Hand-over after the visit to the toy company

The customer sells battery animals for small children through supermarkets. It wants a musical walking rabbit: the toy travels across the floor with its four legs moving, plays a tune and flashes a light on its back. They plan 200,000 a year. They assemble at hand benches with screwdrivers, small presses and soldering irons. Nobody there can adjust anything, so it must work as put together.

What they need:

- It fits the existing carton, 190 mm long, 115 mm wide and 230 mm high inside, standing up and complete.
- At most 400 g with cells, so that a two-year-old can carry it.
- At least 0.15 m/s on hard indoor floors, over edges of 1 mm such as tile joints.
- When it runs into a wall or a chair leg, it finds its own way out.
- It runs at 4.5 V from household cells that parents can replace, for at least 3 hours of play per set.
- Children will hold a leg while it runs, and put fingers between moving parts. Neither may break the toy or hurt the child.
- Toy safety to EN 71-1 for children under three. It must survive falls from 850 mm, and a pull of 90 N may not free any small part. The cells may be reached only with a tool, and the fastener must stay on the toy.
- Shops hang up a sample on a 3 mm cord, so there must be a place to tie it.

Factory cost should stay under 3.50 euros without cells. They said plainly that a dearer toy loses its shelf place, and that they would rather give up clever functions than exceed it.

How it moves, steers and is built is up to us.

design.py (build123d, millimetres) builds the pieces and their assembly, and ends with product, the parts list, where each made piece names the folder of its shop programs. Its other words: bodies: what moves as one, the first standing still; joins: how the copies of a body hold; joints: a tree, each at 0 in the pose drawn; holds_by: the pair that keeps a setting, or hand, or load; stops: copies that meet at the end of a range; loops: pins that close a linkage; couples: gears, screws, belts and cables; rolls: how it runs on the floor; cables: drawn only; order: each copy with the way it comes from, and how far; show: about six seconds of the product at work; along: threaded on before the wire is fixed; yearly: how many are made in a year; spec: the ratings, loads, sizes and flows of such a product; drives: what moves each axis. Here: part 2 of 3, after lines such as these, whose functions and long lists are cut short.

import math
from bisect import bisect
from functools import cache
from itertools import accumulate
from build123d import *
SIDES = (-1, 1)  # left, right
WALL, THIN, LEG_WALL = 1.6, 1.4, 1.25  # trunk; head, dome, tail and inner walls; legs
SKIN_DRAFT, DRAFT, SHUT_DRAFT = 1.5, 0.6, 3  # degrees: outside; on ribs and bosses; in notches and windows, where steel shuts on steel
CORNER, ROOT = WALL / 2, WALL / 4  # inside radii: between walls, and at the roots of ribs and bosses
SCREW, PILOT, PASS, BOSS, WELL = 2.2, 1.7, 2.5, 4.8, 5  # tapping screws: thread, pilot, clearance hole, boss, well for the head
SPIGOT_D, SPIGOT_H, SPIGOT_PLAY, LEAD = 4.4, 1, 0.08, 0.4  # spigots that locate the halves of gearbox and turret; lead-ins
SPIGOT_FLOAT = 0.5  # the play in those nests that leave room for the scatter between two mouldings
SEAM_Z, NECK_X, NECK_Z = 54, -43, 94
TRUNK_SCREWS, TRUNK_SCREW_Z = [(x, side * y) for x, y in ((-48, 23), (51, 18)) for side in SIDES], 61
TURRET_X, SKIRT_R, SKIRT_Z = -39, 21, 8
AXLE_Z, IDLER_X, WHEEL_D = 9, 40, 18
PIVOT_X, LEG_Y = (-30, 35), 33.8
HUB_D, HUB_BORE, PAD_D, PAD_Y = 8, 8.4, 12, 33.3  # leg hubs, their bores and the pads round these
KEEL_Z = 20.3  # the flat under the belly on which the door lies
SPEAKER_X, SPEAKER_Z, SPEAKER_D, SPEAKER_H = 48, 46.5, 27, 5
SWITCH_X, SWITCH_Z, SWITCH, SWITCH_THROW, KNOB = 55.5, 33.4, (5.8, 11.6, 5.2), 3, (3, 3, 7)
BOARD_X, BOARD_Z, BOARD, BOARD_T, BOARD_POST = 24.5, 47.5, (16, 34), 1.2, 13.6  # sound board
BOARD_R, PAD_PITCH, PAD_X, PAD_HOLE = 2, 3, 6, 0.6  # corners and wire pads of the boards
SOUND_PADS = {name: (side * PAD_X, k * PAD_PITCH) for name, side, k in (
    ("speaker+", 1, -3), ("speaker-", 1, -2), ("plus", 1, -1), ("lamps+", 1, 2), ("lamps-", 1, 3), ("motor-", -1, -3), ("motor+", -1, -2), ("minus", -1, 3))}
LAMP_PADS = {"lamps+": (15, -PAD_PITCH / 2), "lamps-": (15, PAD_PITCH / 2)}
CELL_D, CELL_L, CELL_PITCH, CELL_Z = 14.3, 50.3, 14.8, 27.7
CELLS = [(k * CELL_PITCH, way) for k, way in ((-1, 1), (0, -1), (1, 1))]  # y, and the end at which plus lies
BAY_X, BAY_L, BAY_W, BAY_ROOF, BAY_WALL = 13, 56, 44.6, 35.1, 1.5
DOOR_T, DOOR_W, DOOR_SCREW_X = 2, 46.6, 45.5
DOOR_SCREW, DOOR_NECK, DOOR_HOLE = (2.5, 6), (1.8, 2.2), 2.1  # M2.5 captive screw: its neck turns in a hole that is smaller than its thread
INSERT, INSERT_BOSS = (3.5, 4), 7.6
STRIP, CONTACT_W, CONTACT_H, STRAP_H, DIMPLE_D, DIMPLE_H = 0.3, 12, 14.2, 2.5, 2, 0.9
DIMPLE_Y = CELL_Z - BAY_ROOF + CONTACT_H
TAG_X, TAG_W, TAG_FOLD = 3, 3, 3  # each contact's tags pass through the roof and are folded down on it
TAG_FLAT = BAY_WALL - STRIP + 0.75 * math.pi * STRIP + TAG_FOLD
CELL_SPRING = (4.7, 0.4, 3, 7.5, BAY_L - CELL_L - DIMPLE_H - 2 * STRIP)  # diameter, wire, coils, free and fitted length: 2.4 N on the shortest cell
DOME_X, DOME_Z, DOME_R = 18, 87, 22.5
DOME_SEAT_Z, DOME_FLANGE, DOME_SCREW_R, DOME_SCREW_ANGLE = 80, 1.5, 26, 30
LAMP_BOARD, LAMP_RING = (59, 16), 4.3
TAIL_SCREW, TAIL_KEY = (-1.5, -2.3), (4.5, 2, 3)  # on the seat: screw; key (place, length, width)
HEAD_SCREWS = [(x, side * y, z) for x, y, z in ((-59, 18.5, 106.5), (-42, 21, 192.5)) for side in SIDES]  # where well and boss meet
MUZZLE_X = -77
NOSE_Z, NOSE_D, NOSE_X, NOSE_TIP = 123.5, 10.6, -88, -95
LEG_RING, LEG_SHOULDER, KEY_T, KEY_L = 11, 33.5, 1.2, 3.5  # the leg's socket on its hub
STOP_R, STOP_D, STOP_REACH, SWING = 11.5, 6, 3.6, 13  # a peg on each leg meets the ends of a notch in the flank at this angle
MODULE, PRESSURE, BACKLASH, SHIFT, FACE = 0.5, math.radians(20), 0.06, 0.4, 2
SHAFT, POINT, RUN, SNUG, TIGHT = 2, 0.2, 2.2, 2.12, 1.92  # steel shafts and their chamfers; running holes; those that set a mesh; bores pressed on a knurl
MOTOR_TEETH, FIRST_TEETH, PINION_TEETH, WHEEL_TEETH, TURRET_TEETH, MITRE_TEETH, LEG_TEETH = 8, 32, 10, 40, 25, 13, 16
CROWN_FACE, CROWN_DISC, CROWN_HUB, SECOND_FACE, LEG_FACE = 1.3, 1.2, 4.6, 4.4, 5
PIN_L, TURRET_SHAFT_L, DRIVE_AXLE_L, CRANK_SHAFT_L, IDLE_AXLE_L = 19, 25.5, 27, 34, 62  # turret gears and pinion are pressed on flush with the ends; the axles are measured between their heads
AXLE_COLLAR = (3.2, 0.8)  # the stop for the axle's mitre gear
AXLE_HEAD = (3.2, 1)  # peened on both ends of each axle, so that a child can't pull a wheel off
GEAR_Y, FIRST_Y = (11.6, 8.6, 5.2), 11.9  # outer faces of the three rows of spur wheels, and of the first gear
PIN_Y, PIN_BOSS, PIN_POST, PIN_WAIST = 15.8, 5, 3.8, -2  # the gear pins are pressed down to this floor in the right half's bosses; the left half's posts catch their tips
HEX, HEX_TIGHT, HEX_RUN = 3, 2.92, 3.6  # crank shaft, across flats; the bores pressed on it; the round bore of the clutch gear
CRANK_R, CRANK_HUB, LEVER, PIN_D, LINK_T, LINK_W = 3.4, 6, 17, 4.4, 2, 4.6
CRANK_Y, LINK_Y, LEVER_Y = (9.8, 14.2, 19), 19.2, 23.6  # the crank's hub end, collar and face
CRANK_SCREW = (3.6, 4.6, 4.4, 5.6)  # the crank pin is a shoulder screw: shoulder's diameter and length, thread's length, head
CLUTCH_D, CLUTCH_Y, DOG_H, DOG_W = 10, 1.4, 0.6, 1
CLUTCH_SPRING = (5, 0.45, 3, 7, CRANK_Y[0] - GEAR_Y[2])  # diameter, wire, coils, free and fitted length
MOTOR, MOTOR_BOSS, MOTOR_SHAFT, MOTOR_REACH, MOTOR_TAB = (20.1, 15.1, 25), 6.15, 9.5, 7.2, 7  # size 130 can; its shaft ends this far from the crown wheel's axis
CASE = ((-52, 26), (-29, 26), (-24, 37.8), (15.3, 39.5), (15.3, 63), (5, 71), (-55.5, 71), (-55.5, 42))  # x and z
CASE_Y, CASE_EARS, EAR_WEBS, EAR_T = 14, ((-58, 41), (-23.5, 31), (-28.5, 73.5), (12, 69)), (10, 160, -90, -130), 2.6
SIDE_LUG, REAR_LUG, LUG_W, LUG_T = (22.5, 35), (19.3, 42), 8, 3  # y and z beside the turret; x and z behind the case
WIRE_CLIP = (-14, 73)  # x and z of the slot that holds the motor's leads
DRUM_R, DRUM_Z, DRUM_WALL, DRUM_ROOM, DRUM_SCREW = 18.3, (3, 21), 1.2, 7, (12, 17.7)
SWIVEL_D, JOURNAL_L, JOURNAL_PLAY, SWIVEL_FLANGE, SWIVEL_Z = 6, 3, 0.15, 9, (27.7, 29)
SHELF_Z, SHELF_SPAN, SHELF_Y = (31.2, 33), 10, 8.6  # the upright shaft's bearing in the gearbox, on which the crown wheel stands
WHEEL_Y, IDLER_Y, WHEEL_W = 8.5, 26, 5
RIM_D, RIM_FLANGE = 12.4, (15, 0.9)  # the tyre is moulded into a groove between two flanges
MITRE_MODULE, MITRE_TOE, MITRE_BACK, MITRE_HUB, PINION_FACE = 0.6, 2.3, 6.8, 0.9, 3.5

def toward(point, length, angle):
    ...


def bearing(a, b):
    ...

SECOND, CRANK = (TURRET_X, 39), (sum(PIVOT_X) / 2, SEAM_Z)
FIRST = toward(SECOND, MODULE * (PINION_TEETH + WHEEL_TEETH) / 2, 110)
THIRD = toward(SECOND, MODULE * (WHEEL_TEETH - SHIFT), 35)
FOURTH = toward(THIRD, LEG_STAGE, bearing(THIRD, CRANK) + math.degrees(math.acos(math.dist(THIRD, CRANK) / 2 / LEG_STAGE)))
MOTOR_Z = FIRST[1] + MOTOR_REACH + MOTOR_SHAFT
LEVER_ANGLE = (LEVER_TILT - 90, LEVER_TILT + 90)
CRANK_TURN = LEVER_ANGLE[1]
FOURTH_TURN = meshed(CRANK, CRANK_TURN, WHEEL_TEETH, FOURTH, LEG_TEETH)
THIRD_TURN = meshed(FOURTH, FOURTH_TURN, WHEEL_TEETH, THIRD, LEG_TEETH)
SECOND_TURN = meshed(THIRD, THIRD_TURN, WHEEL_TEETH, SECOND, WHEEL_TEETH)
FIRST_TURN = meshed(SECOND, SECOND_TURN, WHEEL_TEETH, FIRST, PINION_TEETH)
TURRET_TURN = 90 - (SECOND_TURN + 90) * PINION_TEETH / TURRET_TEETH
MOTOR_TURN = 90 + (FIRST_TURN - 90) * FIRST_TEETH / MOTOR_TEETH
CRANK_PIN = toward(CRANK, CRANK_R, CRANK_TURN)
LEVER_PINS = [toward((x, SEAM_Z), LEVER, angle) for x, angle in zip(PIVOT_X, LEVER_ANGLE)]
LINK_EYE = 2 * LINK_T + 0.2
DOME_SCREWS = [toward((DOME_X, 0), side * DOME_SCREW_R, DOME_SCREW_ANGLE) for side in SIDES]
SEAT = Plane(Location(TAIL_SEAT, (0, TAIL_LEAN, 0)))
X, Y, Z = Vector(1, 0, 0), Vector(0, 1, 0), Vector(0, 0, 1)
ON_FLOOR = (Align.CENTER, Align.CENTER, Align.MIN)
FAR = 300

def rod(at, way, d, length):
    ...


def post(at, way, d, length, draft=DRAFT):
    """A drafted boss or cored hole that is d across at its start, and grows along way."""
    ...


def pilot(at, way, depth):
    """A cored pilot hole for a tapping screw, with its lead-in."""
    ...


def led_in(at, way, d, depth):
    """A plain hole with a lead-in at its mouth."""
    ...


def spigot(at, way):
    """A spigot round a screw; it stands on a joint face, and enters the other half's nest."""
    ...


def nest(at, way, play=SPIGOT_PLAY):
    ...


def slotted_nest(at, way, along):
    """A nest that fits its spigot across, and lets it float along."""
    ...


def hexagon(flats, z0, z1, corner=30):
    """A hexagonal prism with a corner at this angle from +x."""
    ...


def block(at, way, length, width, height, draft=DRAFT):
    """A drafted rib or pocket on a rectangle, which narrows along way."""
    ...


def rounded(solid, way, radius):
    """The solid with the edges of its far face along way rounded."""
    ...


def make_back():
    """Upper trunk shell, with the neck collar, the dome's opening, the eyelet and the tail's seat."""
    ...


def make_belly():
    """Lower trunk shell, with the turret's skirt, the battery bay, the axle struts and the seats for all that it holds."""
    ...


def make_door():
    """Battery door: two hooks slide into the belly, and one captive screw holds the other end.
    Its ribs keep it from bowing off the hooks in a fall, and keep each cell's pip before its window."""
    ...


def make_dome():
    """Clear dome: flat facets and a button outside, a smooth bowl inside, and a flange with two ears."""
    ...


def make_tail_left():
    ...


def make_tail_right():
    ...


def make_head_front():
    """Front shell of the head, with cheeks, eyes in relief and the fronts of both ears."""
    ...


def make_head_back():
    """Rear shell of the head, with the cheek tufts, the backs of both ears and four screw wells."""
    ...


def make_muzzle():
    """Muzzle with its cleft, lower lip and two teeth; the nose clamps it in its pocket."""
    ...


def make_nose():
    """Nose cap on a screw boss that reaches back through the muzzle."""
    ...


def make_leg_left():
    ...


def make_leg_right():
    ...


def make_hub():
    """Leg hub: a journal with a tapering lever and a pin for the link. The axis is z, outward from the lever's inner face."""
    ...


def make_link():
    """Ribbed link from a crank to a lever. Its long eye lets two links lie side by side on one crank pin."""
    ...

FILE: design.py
def make_crank():
    """Crank. Its hub runs in the gearbox's wall, and is pressed on the hexagon down to the floor of its bore."""
    collar, face = (y - CRANK_Y[0] for y in CRANK_Y[1:])
    with BuildPart() as crank:
        Cylinder(CRANK_HUB / 2, collar, align=ON_FLOOR)
        chamfer(edges().sort_by(Axis.Z)[0], 0.3)
        add([post((0, 0, collar), Z, CRANK_HUB + 1.2, face - collar - 1), post((CRANK_R, 0, collar), Z, BOSS + 0.2, face - collar - 1)])
        add(rod((0, 0, face), -Z, 2 * CRANK_R + CRANK_SCREW[0] + 2, THIN))
        add([hexagon(HEX_TIGHT, 0, CRANK_SHAFT_L / 2 - CRANK_Y[0]), post((0, 0, 0), Z, HEX_RUN + 0.1, 0.5, -45), pilot((CRANK_R, 0, face), -Z, face - collar)], mode=Mode.SUBTRACT)
    return crank.part


# ---------------------------------------------------------------- gears
def half_tooth(teeth, radius, shift, module=MODULE):
    """Half the angle that an involute tooth fills at this radius."""
    slope = math.acos(min(module * teeth / 2 * math.cos(PRESSURE) / radius, 1))
    return (math.pi / 2 + 2 * shift * math.tan(PRESSURE) - BACKLASH / module) / teeth + math.tan(PRESSURE) - PRESSURE - math.tan(slope) + slope


def spur(teeth, shift, z, width):
    """A toothed cylinder from z upward, with a tooth on +x."""
    pitch = MODULE * teeth / 2
    root, tip = pitch - MODULE * (1.25 - shift), pitch + MODULE * min(1 + shift, 1.2)
    start = max(root, pitch * math.cos(PRESSURE))
    at = lambda k, side, r: Vector(r, 0, z).rotate(Axis.Z, k * 360 / teeth + side * math.degrees(half_tooth(teeth, r, shift)))
    edges = []
    for k in range(teeth):
        for side in SIDES:
            edges.append(Edge.make_three_point_arc(at(k, side, start), at(k, side, (start + tip) / 2), at(k, side, tip)))
            if start > root:
                edges.append(Edge.make_line(at(k, side, root), at(k, side, start)))
        edges += [Edge.make_line(at(k, -1, tip), at(k, 1, tip)), Edge.make_line(at(k, 1, root), at(k + 1, -1, root))]
    return Solid.extrude(Face(Wire(edges)), Z * width)


def crown_height(pinion):
    """From the back of a crown wheel to the axis of its pinion."""
    return CROWN_DISC + MODULE * (pinion / 2 + 1.2 + SHIFT)


def crown(teeth, pinion):
    """A crown wheel's disc on z = 0 and its teeth, with a gap on +x. The flanks lean more toward the rim, as the pinion rolls there."""
    inner, axis = MODULE * teeth / 2, crown_height(pinion)
    sections = []
    for radius in (inner, inner + CROWN_FACE):
        rolling = radius * pinion / teeth
        lean = math.tan(math.acos(inner * math.cos(PRESSURE) / radius))
        half = lambda z: math.pi * radius / teeth - rolling * half_tooth(pinion, rolling, SHIFT) - (rolling - axis + z) * lean - BACKLASH
        top = axis - MODULE * (pinion / 2 - 0.9 + SHIFT)
        sections.append(Wire.make_polygon([(radius, side * half(z), z) for side, z in ((-1, CROWN_DISC), (1, CROWN_DISC), (1, top), (-1, top))]))
    tooth = Solid.make_loft(sections, ruled=True)
    return [rod((0, 0, 0), Z, 2 * (inner + CROWN_FACE + 0.1), CROWN_DISC), *(tooth.rotate(Axis.Z, (k + 0.5) * 360 / teeth) for k in range(teeth))]


def bore(z0, z1, d=TIGHT):
    """A bore for a shaft, with a lead-in at each end."""
    return rod((0, 0, z0), Z, d, z1 - z0).fuse(post((0, 0, z0), Z, d + 0.4, 0.3, -45), post((0, 0, z1), -Z, d + 0.4, 0.3, -45))


def make_pinion():
    with BuildPart() as pinion:
        add([spur(MOTOR_TEETH, SHIFT, 0, PINION_FACE), rod((0, 0, PINION_FACE), Z, 5.4, 1.5)])
        add(bore(0, PINION_FACE + 1.5), mode=Mode.SUBTRACT)
    return pinion.part


def gear_faces():
    """The four gears that run on fixed pins: centre, and y of the outer and the inner face."""
    return [(FIRST, FIRST_Y, crown_height(MOTOR_TEETH) - CROWN_DISC), (SECOND, GEAR_Y[0], GEAR_Y[0] - FACE - SECOND_FACE),
            *((centre, y, y - FACE - LEG_FACE) for centre, y in zip((THIRD, FOURTH), GEAR_Y))]


def make_first_gear():
    """Crown wheel for the motor, with a pinion on its back."""
    long = FIRST_Y - crown_height(MOTOR_TEETH)
    with BuildPart() as gear:
        add([*crown(FIRST_TEETH, MOTOR_TEETH), spur(PINION_TEETH, SHIFT, -long, long)])
        add(bore(-long, CROWN_DISC, SNUG), mode=Mode.SUBTRACT)
    return gear.part


def make_second_gear():
    with BuildPart() as gear:
        add([spur(WHEEL_TEETH, -SHIFT, 0, FACE), spur(PINION_TEETH, SHIFT, FACE, SECOND_FACE)])
        add(bore(0, FACE + SECOND_FACE, SNUG), mode=Mode.SUBTRACT)
    return gear.part


def make_leg_gear():
    with BuildPart() as gear:
        add([spur(WHEEL_TEETH, 0, 0, FACE), spur(LEG_TEETH, 0, FACE, LEG_FACE)])
        add(bore(0, FACE + LEG_FACE, SNUG), mode=Mode.SUBTRACT)
    return gear.part


def make_turret_gear():
    """Crown wheel on the turret's upright shaft; its hub stands on the gearbox's shelf."""
    back = SECOND[1] - crown_height(PINION_TEETH)
    low, top = SHELF_Z[1] - back, AXLE_Z + MITRE_TOE + TURRET_SHAFT_L - back
    with BuildPart() as gear:
        add([*crown(TURRET_TEETH, PINION_TEETH), rod((0, 0, low), Z, CROWN_HUB, top - low)])
        add(bore(low, top), mode=Mode.SUBTRACT)
    return gear.part


def make_mitre_gear():
    """Mitre gear; the origin is the apex of its pitch cone, and a gap lies on +x."""
    pitch, virtual = MITRE_MODULE * MITRE_TEETH / 2, MITRE_TEETH * math.sqrt(2)
    cone, tip = pitch * math.sqrt(2), pitch + MITRE_MODULE / math.sqrt(2)
    slope = math.tan(math.pi / 4 + math.atan(MITRE_MODULE / cone))
    gap = []
    for side, height in [(side, side * h) for side in (1, -1) for h in ((-1.25, -0.4, 0.3, 1.4) if side > 0 else (-1.4, -0.3, 0.4, 1.25))]:
        radius = cone + height * MITRE_MODULE
        angle = math.pi / virtual - half_tooth(virtual, radius, 0, MITRE_MODULE) + BACKLASH / 4 / cone
        rise = (radius * math.cos(angle) - cone) / math.sqrt(2)
        gap.append(Vector(pitch + rise, side * radius * math.sin(angle), pitch - rise))
    cutter = Solid.make_loft([Wire.make_polygon([point * k for point in gap]) for k in (0.5, 1.4)], ruled=True)
    with BuildPart() as gear:
        with BuildSketch(Plane.XZ):
            Polygon((0, MITRE_TOE), (MITRE_TOE * slope, MITRE_TOE), (tip, tip / slope), (tip, MITRE_BACK - MITRE_HUB), (2.2, MITRE_BACK - MITRE_HUB), (2.2, MITRE_BACK), (0, MITRE_BACK), align=None)
        revolve(axis=Axis.Z)
        with PolarLocations(0, MITRE_TEETH):
            add(cutter, mode=Mode.SUBTRACT)
        add(bore(MITRE_TOE, MITRE_BACK), mode=Mode.SUBTRACT)
        split(bisect_by=Plane.YZ.offset(0.2 - tip))  # a flat on one tooth's heel keeps the gate's scar off the turret's floor
    return gear.part


def dogs(z, play):
    """Four clutch dogs with flanks at 45 degrees, reaching down from z."""
    section = [(DOG_W / 2 + DOG_H + play, z), (DOG_W / 2, z - DOG_H - play), (-DOG_W / 2, z - DOG_H - play), (-DOG_W / 2 - DOG_H - play, z)]
    dog = Solid.extrude(Face(Wire.make_polygon([(2.4 - 4 * play, y, h) for y, h in section])), X * (CLUTCH_D / 2 - 2.9 + 8 * play))
    return [dog.rotate(Axis.Z, 90 * k) for k in range(4)]


def make_clutch_gear():
    """Last wheel of the leg train. It turns freely on the crank shaft, and a spring holds it on the clutch's dogs."""
    high = GEAR_Y[2] - CLUTCH_Y
    with BuildPart() as gear:
        add([spur(WHEEL_TEETH, 0, 0, FACE), rod((0, 0, FACE), Z, CLUTCH_D + THIN, high - FACE)])
        add([bore(0, high, HEX_RUN), *dogs(high, 0.04)], mode=Mode.SUBTRACT)
    return gear.part


def make_clutch():
    """Dog plate. It is started on the hexagon, and the left crank presses it home."""
    long = CLUTCH_Y + CRANK_Y[0]
    with BuildPart() as clutch:
        add([rod((0, 0, 0), Z, CLUTCH_D, 1.5), post((0, 0, long), -Z, CRANK_HUB - 0.5, long - 1), *dogs(0, 0)])
        add([hexagon(HEX_TIGHT, 0, long / 2), post((0, 0, long / 2), Z, HEX_RUN, long), post((0, 0, 0), Z, HEX_RUN + 0.3, 0.5, -45)], mode=Mode.SUBTRACT)
    return clutch.part


def coil(diameter, wire_d, coils, free, fitted):
    # the room that the fitted coil fills
    with BuildPart() as spring:
        Cylinder(diameter / 2, fitted, align=ON_FLOOR)
        Cylinder(diameter / 2 - wire_d, fitted, align=ON_FLOOR, mode=Mode.SUBTRACT)
    return spring.part


def make_clutch_spring():
    return coil(*CLUTCH_SPRING)


def shaft(length, collar=None, head=None):
    # straight knurls are rolled wherever a part is pressed on; the shaft is drawn plain
    with BuildPart() as pin:
        Cylinder(SHAFT / 2, length)
        if head:
            add([rounded(rod((0, 0, side * length / 2), Z * side, *head), Z * side, head[1] / 2) for side in SIDES])
        else:
            chamfer(edges().filter_by(GeomType.CIRCLE), POINT)
        if collar:
            add(rod((0, 0, -MITRE_TOE), Z, *collar))
    return pin.part


def make_gear_pin():
    return shaft(PIN_L)


def make_turret_shaft():
    return shaft(TURRET_SHAFT_L)


def make_drive_axle():
    return shaft(DRIVE_AXLE_L, AXLE_COLLAR, AXLE_HEAD)


def make_crank_shaft():
    end, corner, point = CRANK_SHAFT_L / 2, HEX / math.sqrt(3), HEX / 2 - POINT
    with BuildPart() as bar:
        with BuildSketch(Plane.XZ):
            Polygon((0, -end), (point, -end), (2 * corner - point, 2 * (corner - point) - end), (2 * corner - point, end - 2 * (corner - point)), (point, end), (0, end), align=None)
        revolve(axis=Axis.Z)
        add(hexagon(HEX, -end, end, 0), mode=Mode.INTERSECT)
    return bar.part


def make_idle_axle():
    return shaft(IDLE_AXLE_L, head=AXLE_HEAD)


# ---------------------------------------------------------------- gearbox and turret
def case_notches():
    """Openings on the gearbox's joint face: for the motor's end cap, for the turret's neck, which runs in the lower part of its bore only, and for the rear screw."""
    neck = rod((TURRET_X, 0, DRUM_Z[1]), Z, SWIVEL_D + JOURNAL_PLAY, JOURNAL_L + 1).fuse(rod((TURRET_X, 0, SWIVEL_Z[0]), -Z, SWIVEL_D + 0.7, SWIVEL_Z[0] - DRUM_Z[1] - JOURNAL_L))
    return [block((FIRST[0], 0, MOTOR_Z + MOTOR[2] + 1), -Y, 2 * MOTOR_TAB + 3.5, 3, 5.4, SHUT_DRAFT), neck, rod((REAR_LUG[0], 0, REAR_LUG[1] - 0.5), Z, PASS, LUG_T + 1)]


def shelf_window():
    """In the right half the shelf ends short of the second gear; this window in the wall lets the mould form its back."""
    low, top = CASE[0][1] + THIN - 0.3, SHELF_Z[1] + 1.9
    return block((TURRET_X, -CASE_Y, (low + top) / 2), Y, SHELF_SPAN + 2 * THIN + 1.1, top - low, CASE_Y - SHELF_Y, SHUT_DRAFT)


def case_nests():
    """The left half is set by a round nest next to the turret, and clocked by a slot at the far ear; the other two nests are wide."""
    front, low, top, rear = (Vector(x, 0, z) for x, z in CASE_EARS)
    return [nest(low, -Y), slotted_nest(rear, -Y, rear - low), nest(front, -Y, SPIGOT_FLOAT), nest(top, -Y, SPIGOT_FLOAT)]


def case(side):
    """One half of the gearbox. The screws pass through the left half's ears into the right half's bosses, whose spigots locate it."""
    tower_z, foot, inner = MOTOR_Z + MOTOR[2] / 2, CASE[0][1], CASE_Y - THIN
    floor, crown_back = foot + THIN, SECOND[1] - crown_height(PINION_TEETH)
    with BuildPart() as half:
        with BuildSketch(Plane.XZ) as outline:
            Polygon(*CASE, align=None)
            fillet(vertices(), 4)
        extrude(amount=CASE_Y, taper=DRAFT)
        add(block((FIRST[0], 0, tower_z), -Y, MOTOR[0] + 2 * THIN + 0.3, MOTOR[2] + 2 * THIN + 0.3, MOTOR[1] / 2 + THIN))
        add(rod((TURRET_X, 0, DRUM_Z[1] + 0.3), Z, SWIVEL_D + 3.6, foot - DRUM_Z[1] + 0.3).split(Plane.XZ))
        add([post((x, 0, z), -Y, 7.4, EAR_T, -DRAFT) for x, z in CASE_EARS])
        if side > 0:
            with BuildSketch(Plane.XZ):
                for at, angle in zip(CASE_EARS, EAR_WEBS):
                    with Locations(toward(at, 2, angle)):
                        SlotCenterToCenter(4, BOSS + 0.2, rotation=angle)
            extrude(amount=8, taper=DRAFT)
        else:
            add(block((WIRE_CLIP[0], 0, WIRE_CLIP[1] - 0.3), -Y, THIN + 0.3, 4.8, inner))
            add(block((WIRE_CLIP[0], -inner, WIRE_CLIP[1]), Y, 2 * THIN, 1.1, 4), mode=Mode.SUBTRACT)
        add(block((TURRET_X, -CASE_Y + 1, SIDE_LUG[1] + LUG_T / 2 + 0.06), -Y, LUG_W, LUG_T + 0.12, SIDE_LUG[0] + 3.7 - CASE_Y))
        add(block((REAR_LUG[0] - 0.7, 0, REAR_LUG[1] + LUG_T / 2), -Y, LUG_W, LUG_T, LUG_W / 2))
        with BuildPart(mode=Mode.SUBTRACT):
            with BuildSketch(Plane.XZ):
                add(outline.sketch_local)
                offset(amount=-THIN)
            extrude(amount=inner, taper=DRAFT)
            add(block((FIRST[0] - 1, -CASE_Y, MOTOR_Z - 0.75), Y, MOTOR[0] + 4, 1.4, CASE_Y), mode=Mode.SUBTRACT)  # the rib on which the motor stands
            add(block((FIRST[0], 0, tower_z), -Y, MOTOR[0] + 0.2, MOTOR[2] + 0.2, MOTOR[1] / 2 + 0.05))
            # the shelf is an arch over the turret's flange
            add(block((TURRET_X, -CASE_Y, (foot + SHELF_Z[1] + 0.1) / 2), Y, SHELF_SPAN + 2 * THIN + 0.2, SHELF_Z[1] + 0.1 - foot, CASE_Y), mode=Mode.SUBTRACT)
            add(block((TURRET_X, 0, (floor + SHELF_Z[0] + 0.05) / 2), -Y, SHELF_SPAN, SHELF_Z[0] + 0.05 - floor, inner))
        add(post((CRANK[0], -CRANK_Y[0] - 0.2, CRANK[1]), -Y, CRANK_HUB + 2 * THIN, CASE_Y - CRANK_Y[0] - 1))
        if side > 0:
            add(shelf_window(), mode=Mode.SUBTRACT)
            add(block((TURRET_X, -SHELF_Y, crown_back - 1.1), Y, 4, 2, 2.2))  # backs the crown wheel under its mesh
            for (x, z), outer, _ in gear_faces():
                add([post((x, -outer - 0.05, z), -Y, PIN_BOSS, inner - outer + 0.5), post((x, -CASE_Y + 1, z), -Y, PIN_BOSS, PIN_Y - CASE_Y + 2, -DRAFT)])
                add(led_in((x, -outer - 0.05, z), -Y, TIGHT, PIN_Y - outer - 0.05), mode=Mode.SUBTRACT)
            add([spigot((x, 0, z), Y) for x, z in CASE_EARS])
            add([pilot((x, SPIGOT_H, z), -Y, 7.5) for x, z in CASE_EARS], mode=Mode.SUBTRACT)
        else:
            for (x, z), _, face in gear_faces():
                add(post((x, face - 0.1, z), -Y, PIN_POST, face + inner + 0.5))
                add([post((x, PIN_WAIST, z), way, SNUG, CASE_Y + PIN_WAIST) for way in (Y, -Y)] + [post((x, face - 0.1, z), -Y, SNUG + 2 * LEAD + 0.1, LEAD + 0.1, -45)], mode=Mode.SUBTRACT)
            add(case_nests() + [rod((x, 0, z), -Y, PASS, EAR_T) for x, z in CASE_EARS], mode=Mode.SUBTRACT)
        add([rod((FIRST[0], 0, MOTOR_Z - 2), Z, MOTOR_BOSS + 0.05, 2), rod((TURRET_X, 0, SHELF_Z[0]), Z, SNUG, SHELF_Z[1] - SHELF_Z[0] + 0.1)], mode=Mode.SUBTRACT)
        add([*case_notches(), led_in((CRANK[0], -CRANK_Y[0] - 0.2, CRANK[1]), -Y, CRANK_HUB + JOURNAL_PLAY, CASE_Y)], mode=Mode.SUBTRACT)
        with BuildSketch(Plane.XY.offset(SIDE_LUG[1] - 1)), Locations((TURRET_X, -SIDE_LUG[0] - 2)):
            SlotCenterToCenter(4, PASS, rotation=90)
        extrude(amount=LUG_T + 2, mode=Mode.SUBTRACT)
        if side > 0:
            mirror(about=Plane.XZ, mode=Mode.REPLACE)
    return half.part


def make_case_left():
    return case(-1)


def make_case_right():
    return case(1)


def wheel_recess(y, width, corner):
    """The room for one drive wheel: round over the axle, and open downward between straight sides."""
    with BuildPart() as room:
        with BuildSketch(Plane.XZ.offset(y)):
            SlotCenterToCenter(2 * AXLE_Z, width, rotation=90)
        extrude(amount=DRUM_R, taper=-DRAFT)
        fillet(edges().group_by(Axis.Y)[-1], corner)
    return room.part


def make_carrier():
    """Half of the turret; two of them, turned against each other, close round the shafts. Each has one boss, whose spigot nests in the other's well."""
    low, top = DRUM_Z
    middle, flange, (screw_x, screw_z) = (low + top) / 2, SWIVEL_Z[1] - SWIVEL_Z[0], DRUM_SCREW
    corner = DRUM_WALL / 2
    recess, lining = wheel_recess(DRUM_ROOM + DRUM_WALL, WHEEL_D + 1.6, corner), wheel_recess(DRUM_ROOM, WHEEL_D + 1.6 + 2 * DRUM_WALL, corner + DRUM_WALL)
    web_x, web_z = toward((-screw_x, screw_z), BOSS / 2 + 1.2, bearing((-screw_x, screw_z), (0, AXLE_Z)))  # between the well and the wheel's recess
    with BuildPart() as half:
        add(rod((0, 0, top - 1), Z, SWIVEL_D, SHELF_Z[0] - top + 1))
        chamfer(edges().sort_by(Axis.Z)[-1], 0.6)
        add(rod((0, 0, low), Z, 2 * DRUM_R, top - low) & block((0, 0, middle), -Y, FAR, top - low, DRUM_R + 1))
        add(rod((0, 0, SWIVEL_Z[0]), Z, SWIVEL_FLANGE, flange) & block((0, 0, SWIVEL_Z[0] + flange / 2), -Y, FAR, flange, SWIVEL_FLANGE))
        split(bisect_by=Plane.XZ)
        fillet(edges().sort_by_distance((0, -SWIVEL_D / 2, top))[0], ROOT)  # the neck's root
        with BuildPart(mode=Mode.SUBTRACT):
            add(rod((0, 0, low), Z, 2 * (DRUM_R - DRUM_WALL), top - low) & block((0, 0, middle), -Y, FAR, top - low - 2 * DRUM_WALL, DRUM_R))
            add(lining, mode=Mode.SUBTRACT)
            fillet(edges().filter_by(lambda edge: edge.center().Y < -1 and abs(edge.center().Z - low - DRUM_WALL) < 0.3), corner)  # round the floor
            add(rod((0, 0, top - 2), Z, SHAFT + 0.8, SWIVEL_Z[1] - top + 2))
            add([post((screw_x, 0, screw_z), -Y, BOSS, DRUM_R), post((-screw_x, 0, screw_z), -Y, BOSS + 2, DRUM_R),
                 post((web_x, -DRUM_ROOM, web_z), -Y, 3, DRUM_R), block((0, -DRUM_ROOM - 1, AXLE_Z + MITRE_BACK + 0.8), Y, 7, 1.5, DRUM_ROOM + 1)], mode=Mode.SUBTRACT)
        add(recess, mode=Mode.SUBTRACT)
        add(spigot((screw_x, 0, screw_z), Y))
        add([led_in((0, -DRUM_ROOM, AXLE_Z), -Y, RUN, DRUM_R), rod((0, 0, AXLE_Z), Z, SNUG, SHELF_Z[0]), pilot((screw_x, SPIGOT_H, screw_z), -Y, 11),
             nest((-screw_x, 0, screw_z), -Y), rod((-screw_x, 0, screw_z), -Y, PASS, EAR_T), post((-screw_x, -EAR_T, screw_z), -Y, BOSS - 0.2, DRUM_R)], mode=Mode.SUBTRACT)
    return half.part


def wheel(diameter, flange=None):
    with BuildPart() as disc:
        if flange:
            add([rod((0, 0, 0), Z, diameter, WHEEL_W), rod((0, 0, 0), Z, *flange), rod((0, 0, WHEEL_W), -Z, *flange)])
        else:
            add(post((0, 0, 0), Z, diameter, WHEEL_W, -DRAFT))
        with BuildSketch(Plane.XY.offset(WHEEL_W)):
            Circle(diameter / 2 - 1.3)
            Circle(2.4, mode=Mode.SUBTRACT)
        extrude(amount=1.6 - WHEEL_W, taper=DRAFT, mode=Mode.SUBTRACT)
        add(bore(0, WHEEL_W), mode=Mode.SUBTRACT)
    return disc.part


def make_drive_wheel():
    return wheel(RIM_D, RIM_FLANGE)


def make_idle_wheel():
    return wheel(WHEEL_D)


def make_tyre():
    with BuildPart() as tyre:
        Cylinder(WHEEL_D / 2, WHEEL_W - 2 * RIM_FLANGE[1], align=ON_FLOOR)
        fillet(edges().filter_by(GeomType.CIRCLE).sort_by(Axis.Z)[-1], 0.8)
        add(rod((0, 0, 0), Z, RIM_D, WHEEL_W), mode=Mode.SUBTRACT)
    return tyre.part


# ---------------------------------------------------------------- electrics
def contact_pads(cells):
    """x of the middle and of the tag of each pad of a contact."""
    return [(0, TAG_X)] if cells == 1 else [(side * CELL_PITCH / 2, side * (CELL_PITCH / 2 + TAG_X)) for side in SIDES]


def contact_outline(cells, tag_l):
    """Corners of a contact in the flat: a pad with a tag for each cell, joined by a strap."""
    half, pads, tip = CONTACT_W / 2, contact_pads(cells), CONTACT_H + tag_l
    corners = [corner for x, tag in pads for corner in (
        (x - half, STRAP_H), (x - half, CONTACT_H - 0.6), (x - half + 0.6, CONTACT_H), (tag - TAG_W / 2, CONTACT_H), (tag - TAG_W / 2, tip),
        (tag + TAG_W / 2, tip), (tag + TAG_W / 2, CONTACT_H), (x + half - 0.6, CONTACT_H), (x + half, CONTACT_H - 0.6), (x + half, STRAP_H))]
    return [(pads[-1][0] + half, 0), *corners[-2:0:-1], (pads[0][0] - half, 0)]


def contact(cells, folded=True):
    """A plate with a dimple for each cell: the pip touches it, or a spring sits round it. The tags are folded over after fitting."""
    with BuildPart() as plate:
        with BuildSketch():
            Polygon(*contact_outline(cells, BAY_WALL - STRIP if folded else TAG_FLAT), align=None)
        extrude(amount=STRIP)
        for x, tag in contact_pads(cells):
            add(post((x, DIMPLE_Y, STRIP), Z, DIMPLE_D + 2 * DIMPLE_H, DIMPLE_H, -45))
            add(post((x, DIMPLE_Y, 0), Z, DIMPLE_D + 2 * DIMPLE_H, DIMPLE_H, -45), mode=Mode.SUBTRACT)
            if folded:
                with BuildSketch(Plane.YZ.offset(tag)):
                    with BuildLine():
                        fold = JernArc((CONTACT_H + BAY_WALL - STRIP, STRIP / 2), (1, 0), 1.5 * STRIP, 90)
                        PolarLine(fold @ 1, TAG_FOLD, 90)
                    trace(line_width=STRIP)
                extrude(amount=TAG_W / 2, both=True)
    return plate.part


def make_cell_spring():
    return coil(*CELL_SPRING)


def make_terminal():
    return contact(1)


def make_bridge():
    return contact(2)


def board(size, screws, pads):
    with BuildPart() as plate:
        with BuildSketch():
            RectangleRounded(*size, BOARD_R)
            with Locations(*screws):
                Circle(PASS / 2, mode=Mode.SUBTRACT)
            with Locations(*pads.values()):
                Circle(PAD_HOLE / 2, mode=Mode.SUBTRACT)
        extrude(amount=BOARD_T)
    return plate.part


def make_sound_board():
    return board(BOARD, [(0, -BOARD_POST), (0, BOARD_POST)], SOUND_PADS)


def make_lamp_board():
    return board(LAMP_BOARD, [(-DOME_SCREW_R, 0), (DOME_SCREW_R, 0)], LAMP_PADS)


# ---------------------------------------------------------------- bought parts
def make_motor():
    """Size 130 can, with its shaft toward -z and two solder tabs on the end cap."""
    with BuildPart() as can:
        with BuildSketch():
            Circle(MOTOR[0] / 2)
            Rectangle(MOTOR[0], MOTOR[1], mode=Mode.INTERSECT)
        extrude(amount=MOTOR[2])
        add([rod((0, 0, 0), -Z, MOTOR_BOSS, 1.6), rod((0, 0, MOTOR[2]), Z, 10, 2)])
        with Locations((0, 0, MOTOR[2])), GridLocations(2 * MOTOR_TAB, 0, 2, 1):
            Box(0.4, 2, 4, align=ON_FLOOR)
        add([rod((0, 0, -1.6), Z, SHAFT + 0.06, MOTOR[2] + 2.6), rod((0, 0, 3), Z, 13.4, 14)], mode=Mode.SUBTRACT)
    return can.part


def make_rotor():
    with BuildPart() as rotor:
        add([rod((0, 0, -MOTOR_SHAFT), Z, SHAFT, MOTOR_SHAFT + MOTOR[2] + 0.9), rod((0, 0, 3.1), Z, 12.8, 13.8)])
    return rotor.part


def make_capacitor():
    """Ceramic disc whose leads lie against the motor's tabs."""
    reach = MOTOR_TAB - 0.45
    with BuildPart() as disc:
        add([rod((0, -1, 5), Y, 5, 2), rod((-reach, 0, 3.5), X, 0.4, 2 * reach), *(rod((side * reach, 0, 0), Z, 0.5, 3.8) for side in SIDES)])
    return disc.part

def make_speaker():
    """Film speaker, sounding toward -z, with two solder pads on its back."""
    with BuildPart() as speaker:
        Cylinder(SPEAKER_D / 2, 2.4, align=ON_FLOOR)
        Cylinder(7, SPEAKER_H, align=ON_FLOOR)
        Cone(SPEAKER_D / 2 - 1.5, 5, 1.4, align=ON_FLOOR, mode=Mode.SUBTRACT)
        with Locations((-10, 0, 2.4)), GridLocations(0, 6, 1, 2):
            Box(3, 2.5, 0.5, align=ON_FLOOR)
    return speaker.part


def make_switch():
    with BuildPart() as body:
        Box(*SWITCH, align=ON_FLOOR)
        Box(KNOB[0] + 0.1, KNOB[1] + SWITCH_THROW, 0.6, align=ON_FLOOR, mode=Mode.SUBTRACT)
        with Locations((0, 0, 0.6)):
            Box(KNOB[0] + 1.1, KNOB[1] + SWITCH_THROW + 2, 2, align=ON_FLOOR, mode=Mode.SUBTRACT)
        with Locations((0, 0, SWITCH[2])), GridLocations(0, SWITCH_THROW, 1, 3):
            Box(1.2, 0.4, 2.5, align=ON_FLOOR)
    return body.part


def make_switch_knob():
    with BuildPart() as knob:
        with Locations((0, 0, 0.62)):
            Box(KNOB[0], KNOB[1], KNOB[2] + 0.62, align=(Align.CENTER, Align.CENTER, Align.MAX))
            Box(KNOB[0] + 1, KNOB[1] + 2, 1.96, align=ON_FLOOR)
    return knob.part


def make_cell():
    with BuildPart() as cell:
        Cylinder(CELL_D / 2, CELL_L - 1.2, align=ON_FLOOR)
        chamfer(edges().filter_by(GeomType.CIRCLE), 0.4)
        Cylinder(2.55, CELL_L, align=ON_FLOOR)
    return cell.part


def screw_body(shank, head, high):
    """A cross-recessed pan-head screw; shank: its outline from the tip up to the head."""
    with BuildPart() as screw:
        with BuildSketch(Plane.XZ):
            Polygon((0, shank[0][1]), *shank, (head / 2, 0), (head / 2, 0.58 * high), (head / 3, high), (0, high), align=None)
        revolve(axis=Axis.Z)
        with Locations((0, 0, high)):
            Box(2.2, 0.5, high, mode=Mode.SUBTRACT)
            Box(0.5, 2.2, high, mode=Mode.SUBTRACT)
    return screw.part


@cache
def make_screw(length, washer=0):
    """Tapping screw; washer: the diameter of its flange, if it has one."""
    with BuildPart() as screw:
        add(screw_body([(0.2, -length), (SCREW / 2, 1.76 - length), (SCREW / 2, 0)], 4.2, 1.83))
        if washer:
            Cylinder(washer / 2, 0.5, align=ON_FLOOR)
    return screw.part


def make_crank_screw():
    """Shoulder screw with a blunt tapping thread: the shoulder is tightened on the crank, and carries two links under the head."""
    d, long, thread, head = CRANK_SCREW
    return screw_body([(0.7, -long - thread), (SCREW / 2, 0.6 - long - thread), (SCREW / 2, -long), (d / 2 - 0.3, -long), (d / 2, 0.3 - long), (d / 2, 0)], head, 1.6)


def make_door_screw():
    """Captive screw: driven once through the door, it hangs in it by its neck."""
    (d, long), (neck, neck_l) = DOOR_SCREW, DOOR_NECK
    return screw_body([(d / 2 - 0.3, -long), (d / 2, 0.3 - long), (d / 2, -neck_l), (neck / 2, -neck_l), (neck / 2, 0)], 2 * d, 2.1)


def make_door_insert():
    with BuildPart() as insert:
        add(rod((0, 0, 0), -Z, *INSERT))
        add(rod((0, 0, 0), -Z, DOOR_SCREW[0], INSERT[1]), mode=Mode.SUBTRACT)
    return insert.part


def facing(at, way, x_dir=None):
    """A place whose z points along way."""
    return Plane(origin=at, x_dir=x_dir, z_dir=way).location


def across(centre, y, turn=0.0, side=-1):
    """A place on an axis across the rabbit, with z toward that side; turn is the angle of its x, from +x toward +z."""
    return facing((centre[0], y, centre[1]), Y * side, X.rotate(Axis.Y, -turn))


def at_bay_end(end, y):
    return facing((BAY_X + end * BAY_L / 2, y, BAY_ROOF - CONTACT_H), X * -end, Y * -end)


LEGS = [(k, side) for side in SIDES for k in (0, 1)]  # left front, left hind, right front, right hind
LAMP_PLACE = Location((DOME_X, 0, DOME_SEAT_Z - DOME_FLANGE - BOARD_T), (0, 0, DOME_SCREW_ANGLE))
WASHER = 6.4

if __name__ == "__main__":
    leg_left, leg_right, hub, link, crank = make_leg_left(), make_leg_right(), make_hub(), make_link(), make_crank()
    leg_gear, mitre, gear_pin, carrier = make_leg_gear(), make_mitre_gear(), make_gear_pin(), make_carrier()
    drive_wheel, tyre, idle_wheel, terminal, bridge, cell = make_drive_wheel(), make_tyre(), make_idle_wheel(), make_terminal(), make_bridge(), make_cell()
    cell_spring, crank_screw = make_cell_spring(), make_crank_screw()
    screw, washer_screw, link_screw = make_screw(8), make_screw(8, WASHER), make_screw(5, WASHER)
    turret = (TURRET_X, AXLE_Z)
    assembly = Compound(children=[
        Location() * make_belly(),  # Belly-1
        Location() * make_back(),  # Back-1
        Location() * make_head_front(),  # Head front-1
        Location() * make_head_back(),  # Head back-1
        Location() * make_muzzle(),  # Muzzle-1
        facing((NOSE_X, 0, NOSE_Z), -X) * make_nose(),  # Nose-1
        Location((DOME_X, 0, DOME_Z), (0, 0, DOME_SCREW_ANGLE)) * make_dome(),  # Dome-1
        SEAT.location * make_tail_left(),  # Tail left-1
        SEAT.location * make_tail_right(),  # Tail right-1
        Location((0, 0, KEEL_Z)) * make_door(),  # Door-1
        *[Location((x, -LEG_Y, SEAM_Z)) * leg_left for x in PIVOT_X],  # Leg left
        *[Location((x, LEG_Y, SEAM_Z)) * leg_right for x in PIVOT_X],  # Leg right
        *[across((PIVOT_X[k], SEAM_Z), side * LEVER_Y, LEVER_ANGLE[k], side) * hub for k, side in LEGS],  # Hub
        *[across(CRANK_PIN, side * (LINK_Y + (1 - k) * LINK_EYE), bearing(CRANK_PIN, LEVER_PINS[k]), side * (2 * k - 1)) * link for k, side in LEGS],  # Link
        *[across(CRANK, side * CRANK_Y[0], CRANK_TURN, side) * crank for side in SIDES],  # Crank
        Location() * make_case_left(),  # Case left-1
        Location() * make_case_right(),  # Case right-1
        Location((FIRST[0], 0, MOTOR_Z)) * make_motor(),  # Motor-1
        Location((FIRST[0], 0, MOTOR_Z)) * make_rotor(),  # Rotor-1
        Location((FIRST[0], 0, MOTOR_Z + MOTOR[2] + 2.4)) * make_capacitor(),  # Capacitor-1
        Location((FIRST[0], 0, MOTOR_Z - MOTOR_SHAFT), (0, 0, MOTOR_TURN)) * make_pinion(),  # Pinion-1
        across(FIRST, crown_height(MOTOR_TEETH), FIRST_TURN) * make_first_gear(),  # First gear-1
        across(SECOND, GEAR_Y[0], SECOND_TURN) * make_second_gear(),  # Second gear-1
        across(THIRD, GEAR_Y[0], THIRD_TURN) * leg_gear,  # Leg gear-1
        across(FOURTH, GEAR_Y[1], FOURTH_TURN) * leg_gear,  # Leg gear-2
        *[across(centre, PIN_Y - PIN_L / 2) * gear_pin for centre in (FIRST, SECOND, THIRD, FOURTH)],  # Gear pin
        across(CRANK, 0, CRANK_TURN + 30) * make_crank_shaft(),  # Crank shaft-1
        across(CRANK, GEAR_Y[2], CRANK_TURN) * make_clutch_gear(),  # Clutch gear-1
        across(CRANK, CLUTCH_Y, CRANK_TURN) * make_clutch(),  # Clutch-1
        across(CRANK, GEAR_Y[2], 0, 1) * make_clutch_spring(),  # Clutch spring-1
        Location((TURRET_X, 0, SECOND[1] - crown_height(PINION_TEETH)), (0, 0, TURRET_TURN)) * make_turret_gear(),  # Turret gear-1
        Location((TURRET_X, 0, AXLE_Z + MITRE_TOE + TURRET_SHAFT_L / 2)) * make_turret_shaft(),  # Turret shaft-1
        across(turret, 0) * make_drive_axle(),  # Drive axle-1
        Location((TURRET_X, 0, AXLE_Z), (0, 0, 90)) * mitre,  # Mitre gear-1
        across(turret, 0, 90 + 180 / MITRE_TEETH, 1) * mitre,  # Mitre gear-2
        *[Location((TURRET_X, 0, 0), (0, 0, turn)) * carrier for turn in (0, 180)],  # Carrier
        *[across(turret, side * WHEEL_Y, 0, side) * drive_wheel for side in SIDES],  # Drive wheel
        *[across(turret, side * (WHEEL_Y + RIM_FLANGE[1]), 0, side) * tyre for side in SIDES],  # Tyre
        across((IDLER_X, AXLE_Z), 0) * make_idle_axle(),  # Idle axle-1
        *[across((IDLER_X, AXLE_Z), side * IDLER_Y, 0, side) * idle_wheel for side in SIDES],  # Idle wheel
        *[at_bay_end(end, -end * CELL_PITCH) * terminal for end in SIDES],  # Terminal
        *[at_bay_end(end, end * CELL_PITCH / 2) * bridge for end in SIDES],  # Bridge
        *[facing((BAY_X - way * (BAY_L / 2 - STRIP), y, CELL_Z), X * way) * cell_spring for y, way in CELLS],  # Cell spring
        *[facing((BAY_X - way * (BAY_L / 2 - STRIP - CELL_SPRING[4]), y, CELL_Z), X * way) * cell for y, way in CELLS],  # Cell
        Location((SWITCH_X, 0, SWITCH_Z)) * make_switch(),  # Switch-1
        Location((SWITCH_X, -SWITCH_THROW / 2, SWITCH_Z)) * make_switch_knob(),  # Switch knob-1
        Location((SPEAKER_X, 0, SPEAKER_Z)) * make_speaker(),  # Speaker-1
        Location((BOARD_X, 0, BOARD_Z)) * make_sound_board(),  # Sound board-1
        LAMP_PLACE * make_lamp_board(),  # Lamp board-1
        *[facing((x, y, TRUNK_SCREW_Z - WALL), -Z) * screw for x, y in TRUNK_SCREWS],  # Trunk screw
        *[facing((x + WALL, y, z), X) * screw for x, y, z in HEAD_SCREWS],  # Head screw
        facing((MUZZLE_X + WALL, 0, NOSE_Z), X) * screw,  # Nose screw-1
        *[facing((PIVOT_X[k], side * (LEG_SHOULDER - WALL), SEAM_Z), Y * -side) * screw for k, side in LEGS],  # Leg screw
        *[across(LEVER_PINS[k], side * (LINK_Y - 0.2), 0, -side) * link_screw for k, side in LEGS],  # Link screw
        *[across(CRANK_PIN, side * (CRANK_Y[2] + CRANK_SCREW[1]), 0, side) * crank_screw for side in SIDES],  # Crank screw
        *[across(centre, -EAR_T) * screw for centre in CASE_EARS],  # Case screw
        *[facing((TURRET_X + side * DRUM_SCREW[0], side * EAR_T, DRUM_SCREW[1]), Y * side) * screw for side in SIDES],  # Turret screw
        *[Location(at) * washer_screw for at in (*((TURRET_X, side * SIDE_LUG[0], SIDE_LUG[1] + LUG_T) for side in SIDES), (REAR_LUG[0], 0, REAR_LUG[1] + LUG_T))],  # Gearbox screw
        *[Location((BOARD_X, side * BOARD_POST, BOARD_Z + BOARD_T)) * screw for side in SIDES],  # Board screw
        *[facing((x, y, LAMP_PLACE.position.Z), -Z) * screw for x, y in DOME_SCREWS],  # Dome screw
        SEAT.location * facing((*TAIL_SCREW, -WALL), -Z) * washer_screw,  # Tail screw-1
        facing((DOOR_SCREW_X, 0, KEEL_Z - DOOR_T), -Z) * make_door_screw(),  # Door screw-1
        facing((DOOR_SCREW_X, 0, KEEL_Z), -Z) * make_door_insert(),  # Door insert-1
    ])

# ---------------------------------------------------------------- the product
BLUE, BLACK, WHITE = "#45b4f0 plastic", "black plastic", "white plastic"
MADE = {
    "ABS": {"Belly": BLUE, "Back": BLUE, "Head front": BLUE, "Head back": BLUE, "Muzzle": "#e6cd6e plastic", "Nose": BLACK, "Tail left": BLUE, "Tail right": BLUE, "Door": BLUE,
            "Leg left": BLUE, "Leg right": BLUE},
    "PS": {"Dome": "clear"},
    "acetal (POM)": {"Hub": WHITE, "Crank": WHITE, "First gear": WHITE, "Leg gear": WHITE, "Turret gear": WHITE, "Clutch": WHITE, "Carrier": BLACK},
    "PA6": {"Case left": BLACK, "Case right": BLACK, "Link": WHITE, "Pinion": WHITE, "Second gear": WHITE, "Mitre gear": WHITE, "Clutch gear": WHITE},
    "PP": {"Drive wheel": BLACK, "Idle wheel": BLACK},
    "TPE": {"Tyre": "black rubber"},
    "cold-heading steel C10C": {name: "nickel steel" for name in ("Gear pin", "Turret shaft", "Drive axle", "Crank shaft", "Idle axle")},
    "spring steel": {"Clutch spring": "steel", "Cell spring": "nickel steel"},
    "steel DC01": {"Terminal": "nickel steel", "Bridge": "nickel steel"},
    "FR4": {"Sound board": "green", "Lamp board": "green"},
}
pieces = {name: {"folder": name.lower().replace(" ", "_"), "material": material, "finish": finish} for material, group in MADE.items() for name, finish in group.items()}
for name in ("Terminal", "Bridge", "Drive axle", "Idle axle"):
    pieces[name]["set"] = True
MOTOR_NAME, SWITCH_NAME = "brushed DC motor, size 130, 4.5 V 1.5 W, with knurled shaft", "miniature slide switch, SPDT, 6 V 2 A, with red knob"
pieces |= {
    "Motor": {"bought": MOTOR_NAME, "material": "steel", "finish": "zinc steel", "grams": 12},
    "Rotor": {"bought": MOTOR_NAME, "material": "steel", "finish": "steel", "grams": 5},
    "Capacitor": {"bought": "ceramic disc capacitor 100 nF 50 V", "finish": "orange plastic", "grams": 0.2},
    "Speaker": {"bought": "film speaker 27 mm, 32 ohm 0.5 W", "finish": BLACK, "grams": 5},
    "Switch": {"bought": SWITCH_NAME, "material": "steel", "finish": "zinc steel", "grams": 0.8},
    "Switch knob": {"bought": SWITCH_NAME, "finish": "red plastic", "grams": 0.1},
    "Cell": {"bought": "CELL AA", "grams": 23},
    **{f"{name} screw": {"bought": "TAPPING 2.2x8"} for name in ("Trunk", "Nose", "Leg", "Head", "Case", "Turret", "Dome", "Board")},
    "Door insert": {"bought": "INSERT M2.5x4"},
    "Door screw": {"bought": "captive pan-head screw M2.5 x 6, necked to 1.8", "material": "steel", "finish": "zinc steel",
                   "threads": [{"male": True, "d": DOOR_SCREW[0], "pitch": 0.45, "from": [0, 0, -DOOR_NECK[1]], "to": [0, 0, -DOOR_SCREW[1]]}]},
    "Crank screw": {"bought": "shoulder tapping screw 2.2 x 4.4, shoulder 3.6 x 4.6", "material": "steel", "finish": "zinc steel",
                    "threads": [{"male": True, "d": SCREW, "pitch": -1, "from": [0, 0, -CRANK_SCREW[1]], "to": [0, 0, -CRANK_SCREW[1] - CRANK_SCREW[2]]}]},
    **{f"{name} screw": {"bought": f"washer-head tapping screw 2.2 x {length}", "material": "steel", "finish": "zinc steel",
                         "threads": [{"male": True, "d": SCREW, "pitch": -1, "from": [0, 0, 0], "to": [0, 0, -length]}]} for name, length in (("Link", 5), ("Gearbox", 8), ("Tail", 8))},
}
LEG_NAMES = ["left front", "left hind", "right front", "right hind"]
LEG_COPIES = ["Leg left-1", "Leg left-2", "Leg right-1", "Leg right-2"]
WIRE_D = 0.9  # 28 AWG
CONTACTS, SPRUNG = ["Terminal-1", "Terminal-2", "Bridge-1", "Bridge-2"], ["Bridge-1", "Bridge-2", "Terminal-1"]  # all four, and those at the cells' minus ends


def copies(name, count):
    return [f"{name}-{k + 1}" for k in range(count)]


def hinge(name, on, centre, y=0, **more):
    """A joint whose axis lies across the rabbit."""
    return {"name": name, "type": "hinge", "on": on, "moves": name, "at": [centre[0], y, centre[1]], "axis": [0, -1, 0], **more}


def upright(name, x, z):
    return {"name": name, "type": "hinge", "on": "trunk", "moves": name, "at": [x, 0, z], "axis": [0, 0, 1]}


def put(names, way=None, travel=20, **more):
    step = {"put": [names] if isinstance(names, str) else names, **more}
    return step | ({"from": list(way), "travel": travel} if way is not None else {})


def group(name, *steps):
    return {"group": name, "steps": list(steps)}


def wire(colour, leaves, arrives, *points):
    """A lead on the trunk, soldered at both ends."""
    points = [Vector(p) for p in points]
    ways = [leaves, *((b - a).normalized() for a, b in zip(points, points[2:])), arrives]
    return {"d": WIRE_D, "finish": f"{colour} plastic", "through": [["trunk", list(p), list(way)] for p, way in zip(points, ways)]}


def pad(name):
    return Vector(BOARD_X + SOUND_PADS[name][0], SOUND_PADS[name][1], BOARD_Z + BOARD_T)


def tag(end):
    return Vector(BAY_X + end * (BAY_L / 2 - TAG_FOLD), -end * (CELL_PITCH + TAG_X), BAY_ROOF + BAY_WALL + STRIP + WIRE_D / 2)


def switch_pin(y):
    return Vector(SWITCH_X - 0.6, y, SWITCH_Z + SWITCH[2] + 1.8)


def motor_lead(colour, name, side):
    """Over the gearbox, through its clip, and up the neck beside the motor."""
    start, tab = pad(name), Vector(FIRST[0] + side * MOTOR_TAB, -1, MOTOR_Z + MOTOR[2] + 3.3)
    y, (x, z) = -10.8 + (side > 0) * 1.4, WIRE_CLIP
    return wire(colour, Z, Y, start, (start.X + 1, start.Y, 63), (9, y, z + 0.5), (x + 6, y, z), (x, y, z), (x - 6, y, z), (tab.X + 8, -10.8, 77 + side * 2), (tab.X, -11, 91.5), tab + (0, -6.5, 0.6), tab)


def lamp_lead(colour, name, radius):
    """Its spare length lies coiled in the speaker's cup, so that the back can be laid beside the belly with the lead soldered."""
    turns = [(*toward((SPEAKER_X, 0), radius, 225 + 90 * k), SPEAKER_Z + 7 + k) for k in range(7)]
    start, end = pad(name), (LAMP_PLACE * Pos(*LAMP_PADS[name])).position
    return wire(colour, Z, Z, start, (start.X + 0.5, start.Y - 4.5, 56.5), (SPEAKER_X - radius - 1, start.Y - 6.5, 68 - radius), *turns, (SPEAKER_X - 6, 18 - radius, 54 + radius), end - Z * 6, end)


def leg_unit(number):
    """Leg, hub and link are screwed together, and laid into their half bores in the belly."""
    inward = Y * -LEGS[number - 1][1]
    return [group(f"leg {number}", put(LEG_COPIES[number - 1]), put(f"Hub-{number}", inward), put(f"Leg screw-{number}", inward, 25), put(f"Link-{number}", inward, 10), put(f"Link screw-{number}", inward, 10)),
            put(f"@leg {number}", Z, 60)]


def sprung_contact(number):
    """A spring is soldered round the dimple of the contact at a cell's minus end, and both slide up into their slot."""
    return [group(f"contact {number}", put(SPRUNG[number - 1]), put(f"Cell spring-{number}", X * CELLS[number - 1][1], 10)), put(f"@contact {number}", -Z, 25)]


product = {
    "name": "Musical walking rabbit toy",
    "yearly": 200000,
    "pieces": pieces,
    "bodies": {
        "trunk": ["Belly-1"],
        "rotor": ["Rotor-1", "Pinion-1"],
        "first gear": ["First gear-1"],
        "second gear": ["Second gear-1"],
        "third gear": ["Leg gear-1"],
        "fourth gear": ["Leg gear-2"],
        "crank": ["Crank shaft-1", "Clutch gear-1", "Clutch-1", "Clutch spring-1", *copies("Crank", 2), *copies("Crank screw", 2)],
        "upright shaft": ["Turret shaft-1", "Turret gear-1", "Mitre gear-1"],
        "turret": [*copies("Carrier", 2), *copies("Turret screw", 2)],
        "drive wheels": ["Drive axle-1", "Mitre gear-2", *copies("Drive wheel", 2), *copies("Tyre", 2)],
        "idle wheels": ["Idle axle-1", *copies("Idle wheel", 2)],
        **{f"{name} leg": [LEG_COPIES[k], f"Hub-{k + 1}", f"Leg screw-{k + 1}", f"Link screw-{k + 1}"] for k, name in enumerate(LEG_NAMES)},
        **{f"{name} link": [f"Link-{k + 1}"] for k, name in enumerate(LEG_NAMES)},
        "switch": ["Switch knob-1"],
    },
    "joins": [
        ["Pinion-1", "Rotor-1", "press"], *([name, "Case right-1", "press"] for name in copies("Gear pin", 4)), *([name, "Crank shaft-1", "press"] for name in ("Clutch-1", *copies("Crank", 2))),
        *([name, "Turret shaft-1", "press"] for name in ("Turret gear-1", "Mitre gear-1")),
        *([name, "Drive axle-1", "press"] for name in ("Mitre gear-2", "Drive wheel-1", "Drive wheel-2")),
        *([f"Idle wheel-{k}", "Idle axle-1", "press"] for k in (1, 2)),
        *([f"{name} axle-1", wheel_copy, "stake"] for name in ("Drive", "Idle") for wheel_copy in copies(f"{name} wheel", 2)),
        *([name, "Belly-1", "stake"] for name in CONTACTS), *([spring, name, "solder"] for spring, name in zip(copies("Cell spring", 3), SPRUNG)), ["Door insert-1", "Belly-1", "press"],
        # the tyres' TPE fuses with the PP rims as it is moulded onto them
        *([f"Tyre-{k}", f"Drive wheel-{k}", "weld"] for k in (1, 2)),
        # hot-melt on switch and speaker, solvent cement on the tail
        ["Switch-1", "Belly-1", "glue"], ["Speaker-1", "Belly-1", "glue"], ["Tail right-1", "Tail left-1", "glue"], ["Capacitor-1", "Motor-1", "solder"],
    ],
    "joints": [
        hinge("crank", "trunk", CRANK), hinge("fourth gear", "trunk", FOURTH), hinge("third gear", "trunk", THIRD), hinge("second gear", "trunk", SECOND), hinge("first gear", "trunk", FIRST),
        upright("rotor", FIRST[0], MOTOR_Z), upright("upright shaft", TURRET_X, SHELF_Z[1]), upright("turret", TURRET_X, DRUM_Z[1] + JOURNAL_L / 2),
        hinge("drive wheels", "turret", (TURRET_X, AXLE_Z)), hinge("idle wheels", "trunk", (IDLER_X, AXLE_Z)),
        # the cranks swing the legs by 23 degrees in all; only a hand takes up the links' play, and brings a peg to the end of its notch
        *(hinge(f"{name} leg", "trunk", (PIVOT_X[k], SEAM_Z), side * PAD_Y, range=[-SWING, SWING]) for name, (k, side) in zip(LEG_NAMES, LEGS)),
        *(hinge(f"{name} link", "crank", CRANK_PIN, side * (LINK_Y + LINK_EYE / 2)) for name, (k, side) in zip(LEG_NAMES, LEGS)),
        {"name": "switch", "type": "slide", "on": "trunk", "moves": "switch", "at": [SWITCH_X, 0, SWITCH_Z], "axis": [0, 1, 0], "range": [0, SWITCH_THROW], "holds_by": ["Switch knob-1", "Switch-1"]},
    ],
    "stops": [{"joint": "switch", "at": end, "between": ["Switch knob-1", "Switch-1"]} for end in (0, SWITCH_THROW)],
    "loops": [{"between": [f"{name} link", f"{name} leg"], "at": [LEVER_PINS[k][0], side * (LINK_Y + LINK_EYE / 2), LEVER_PINS[k][1]], "axis": [0, 1, 0]} for name, (k, side) in zip(LEG_NAMES, LEGS)],
    "couples": [
        # the shaft turns by the wheels' angle plus the turret's; this couple holds for a still turret
        {"follows": "upright shaft", "drive": "drive wheels", "ratio": 1, "between": ["Mitre gear-1", "Mitre gear-2"]},
        {"follows": "second gear", "drive": "upright shaft", "ratio": -TURRET_TEETH / PINION_TEETH, "between": ["Second gear-1", "Turret gear-1"]},
        {"follows": "first gear", "drive": "second gear", "ratio": -WHEEL_TEETH / PINION_TEETH, "between": ["First gear-1", "Second gear-1"]},
        {"follows": "rotor", "drive": "first gear", "ratio": FIRST_TEETH / MOTOR_TEETH, "between": ["Pinion-1", "First gear-1"]},
        {"follows": "third gear", "drive": "second gear", "ratio": -1, "between": ["Leg gear-1", "Second gear-1"]},
        {"follows": "fourth gear", "drive": "third gear", "ratio": -LEG_TEETH / WHEEL_TEETH, "between": ["Leg gear-2", "Leg gear-1"]},
        {"follows": "crank", "drive": "fourth gear", "ratio": -LEG_TEETH / WHEEL_TEETH, "between": ["Clutch gear-1", "Leg gear-2"]},
    ],
    "rolls": {"along": [-1, 0, 0], "wheels": [["drive wheels", *copies("Tyre", 2)], ["idle wheels", *copies("Idle wheel", 2)]], "driven_by": "drive wheels"},
    # the one motor also works the cranks, and swings the turret when the rabbit is blocked; only the wheels are named
    "drives": [{"joint": "drive wheels", "by": ["Motor-1", "Rotor-1"], "rated": 0.018, "peak": 0.06, "speed": 1350}],
    # One rail: 4.5 V from three AA cells, 0.4 A running and 0.95 A with the motor stalled. The slide switch in the plus lead is the stop, and cuts everything;
    # a resettable fuse against shorts follows it. Motor: the board's MOSFET, two leads; the chip reads a shunt, and shuts it off after 2 s over 0.5 A. Speaker: the board's transistor, two leads.
    # Three self-flashing LEDs: straight from the sound board's terminals, two leads. There are no brakes, encoders or sensors.
    # Wires, springs and both boards are soldered and tinned with tin-silver-copper (SAC305).
    "cables": [
        wire("red", -X, X, tag(1), (32, -16.8, 39), (29.5, -8, 38.8), (36, -1.5, 38.8), (47, -0.5, 40), switch_pin(0)),
        wire("red", -X, -Z, switch_pin(SWITCH_THROW), (45, 2.8, 41), (36.5, 1.5, 41.5), (33.5, 0.5, 45.5), (33.5, 0, 50), (32.5, -1.5, 53), pad("plus")),
        wire("black", X, -Z, tag(-1), (-3, 17.5, 38), (10, 16.5, 39), (14.5, 15.8, 45), (15.2, 15.3, 51), (17.5, 11.8, 54), pad("minus")),
        motor_lead("black", "motor-", -1), motor_lead("red", "motor+", 1),
        *(wire("white", Z, -Z, pad(name), (31, y - 2, z), (34.5, y, z), (SPEAKER_X - 10, side * 3, SPEAKER_Z + 2.9)) for name, y, z, side in (("speaker+", -3.5, 56, -1), ("speaker-", -2, 54.5, 1))),
        lamp_lead("red", "lamps+", 11.5), lamp_lead("black", "lamps-", 9.5),
    ],
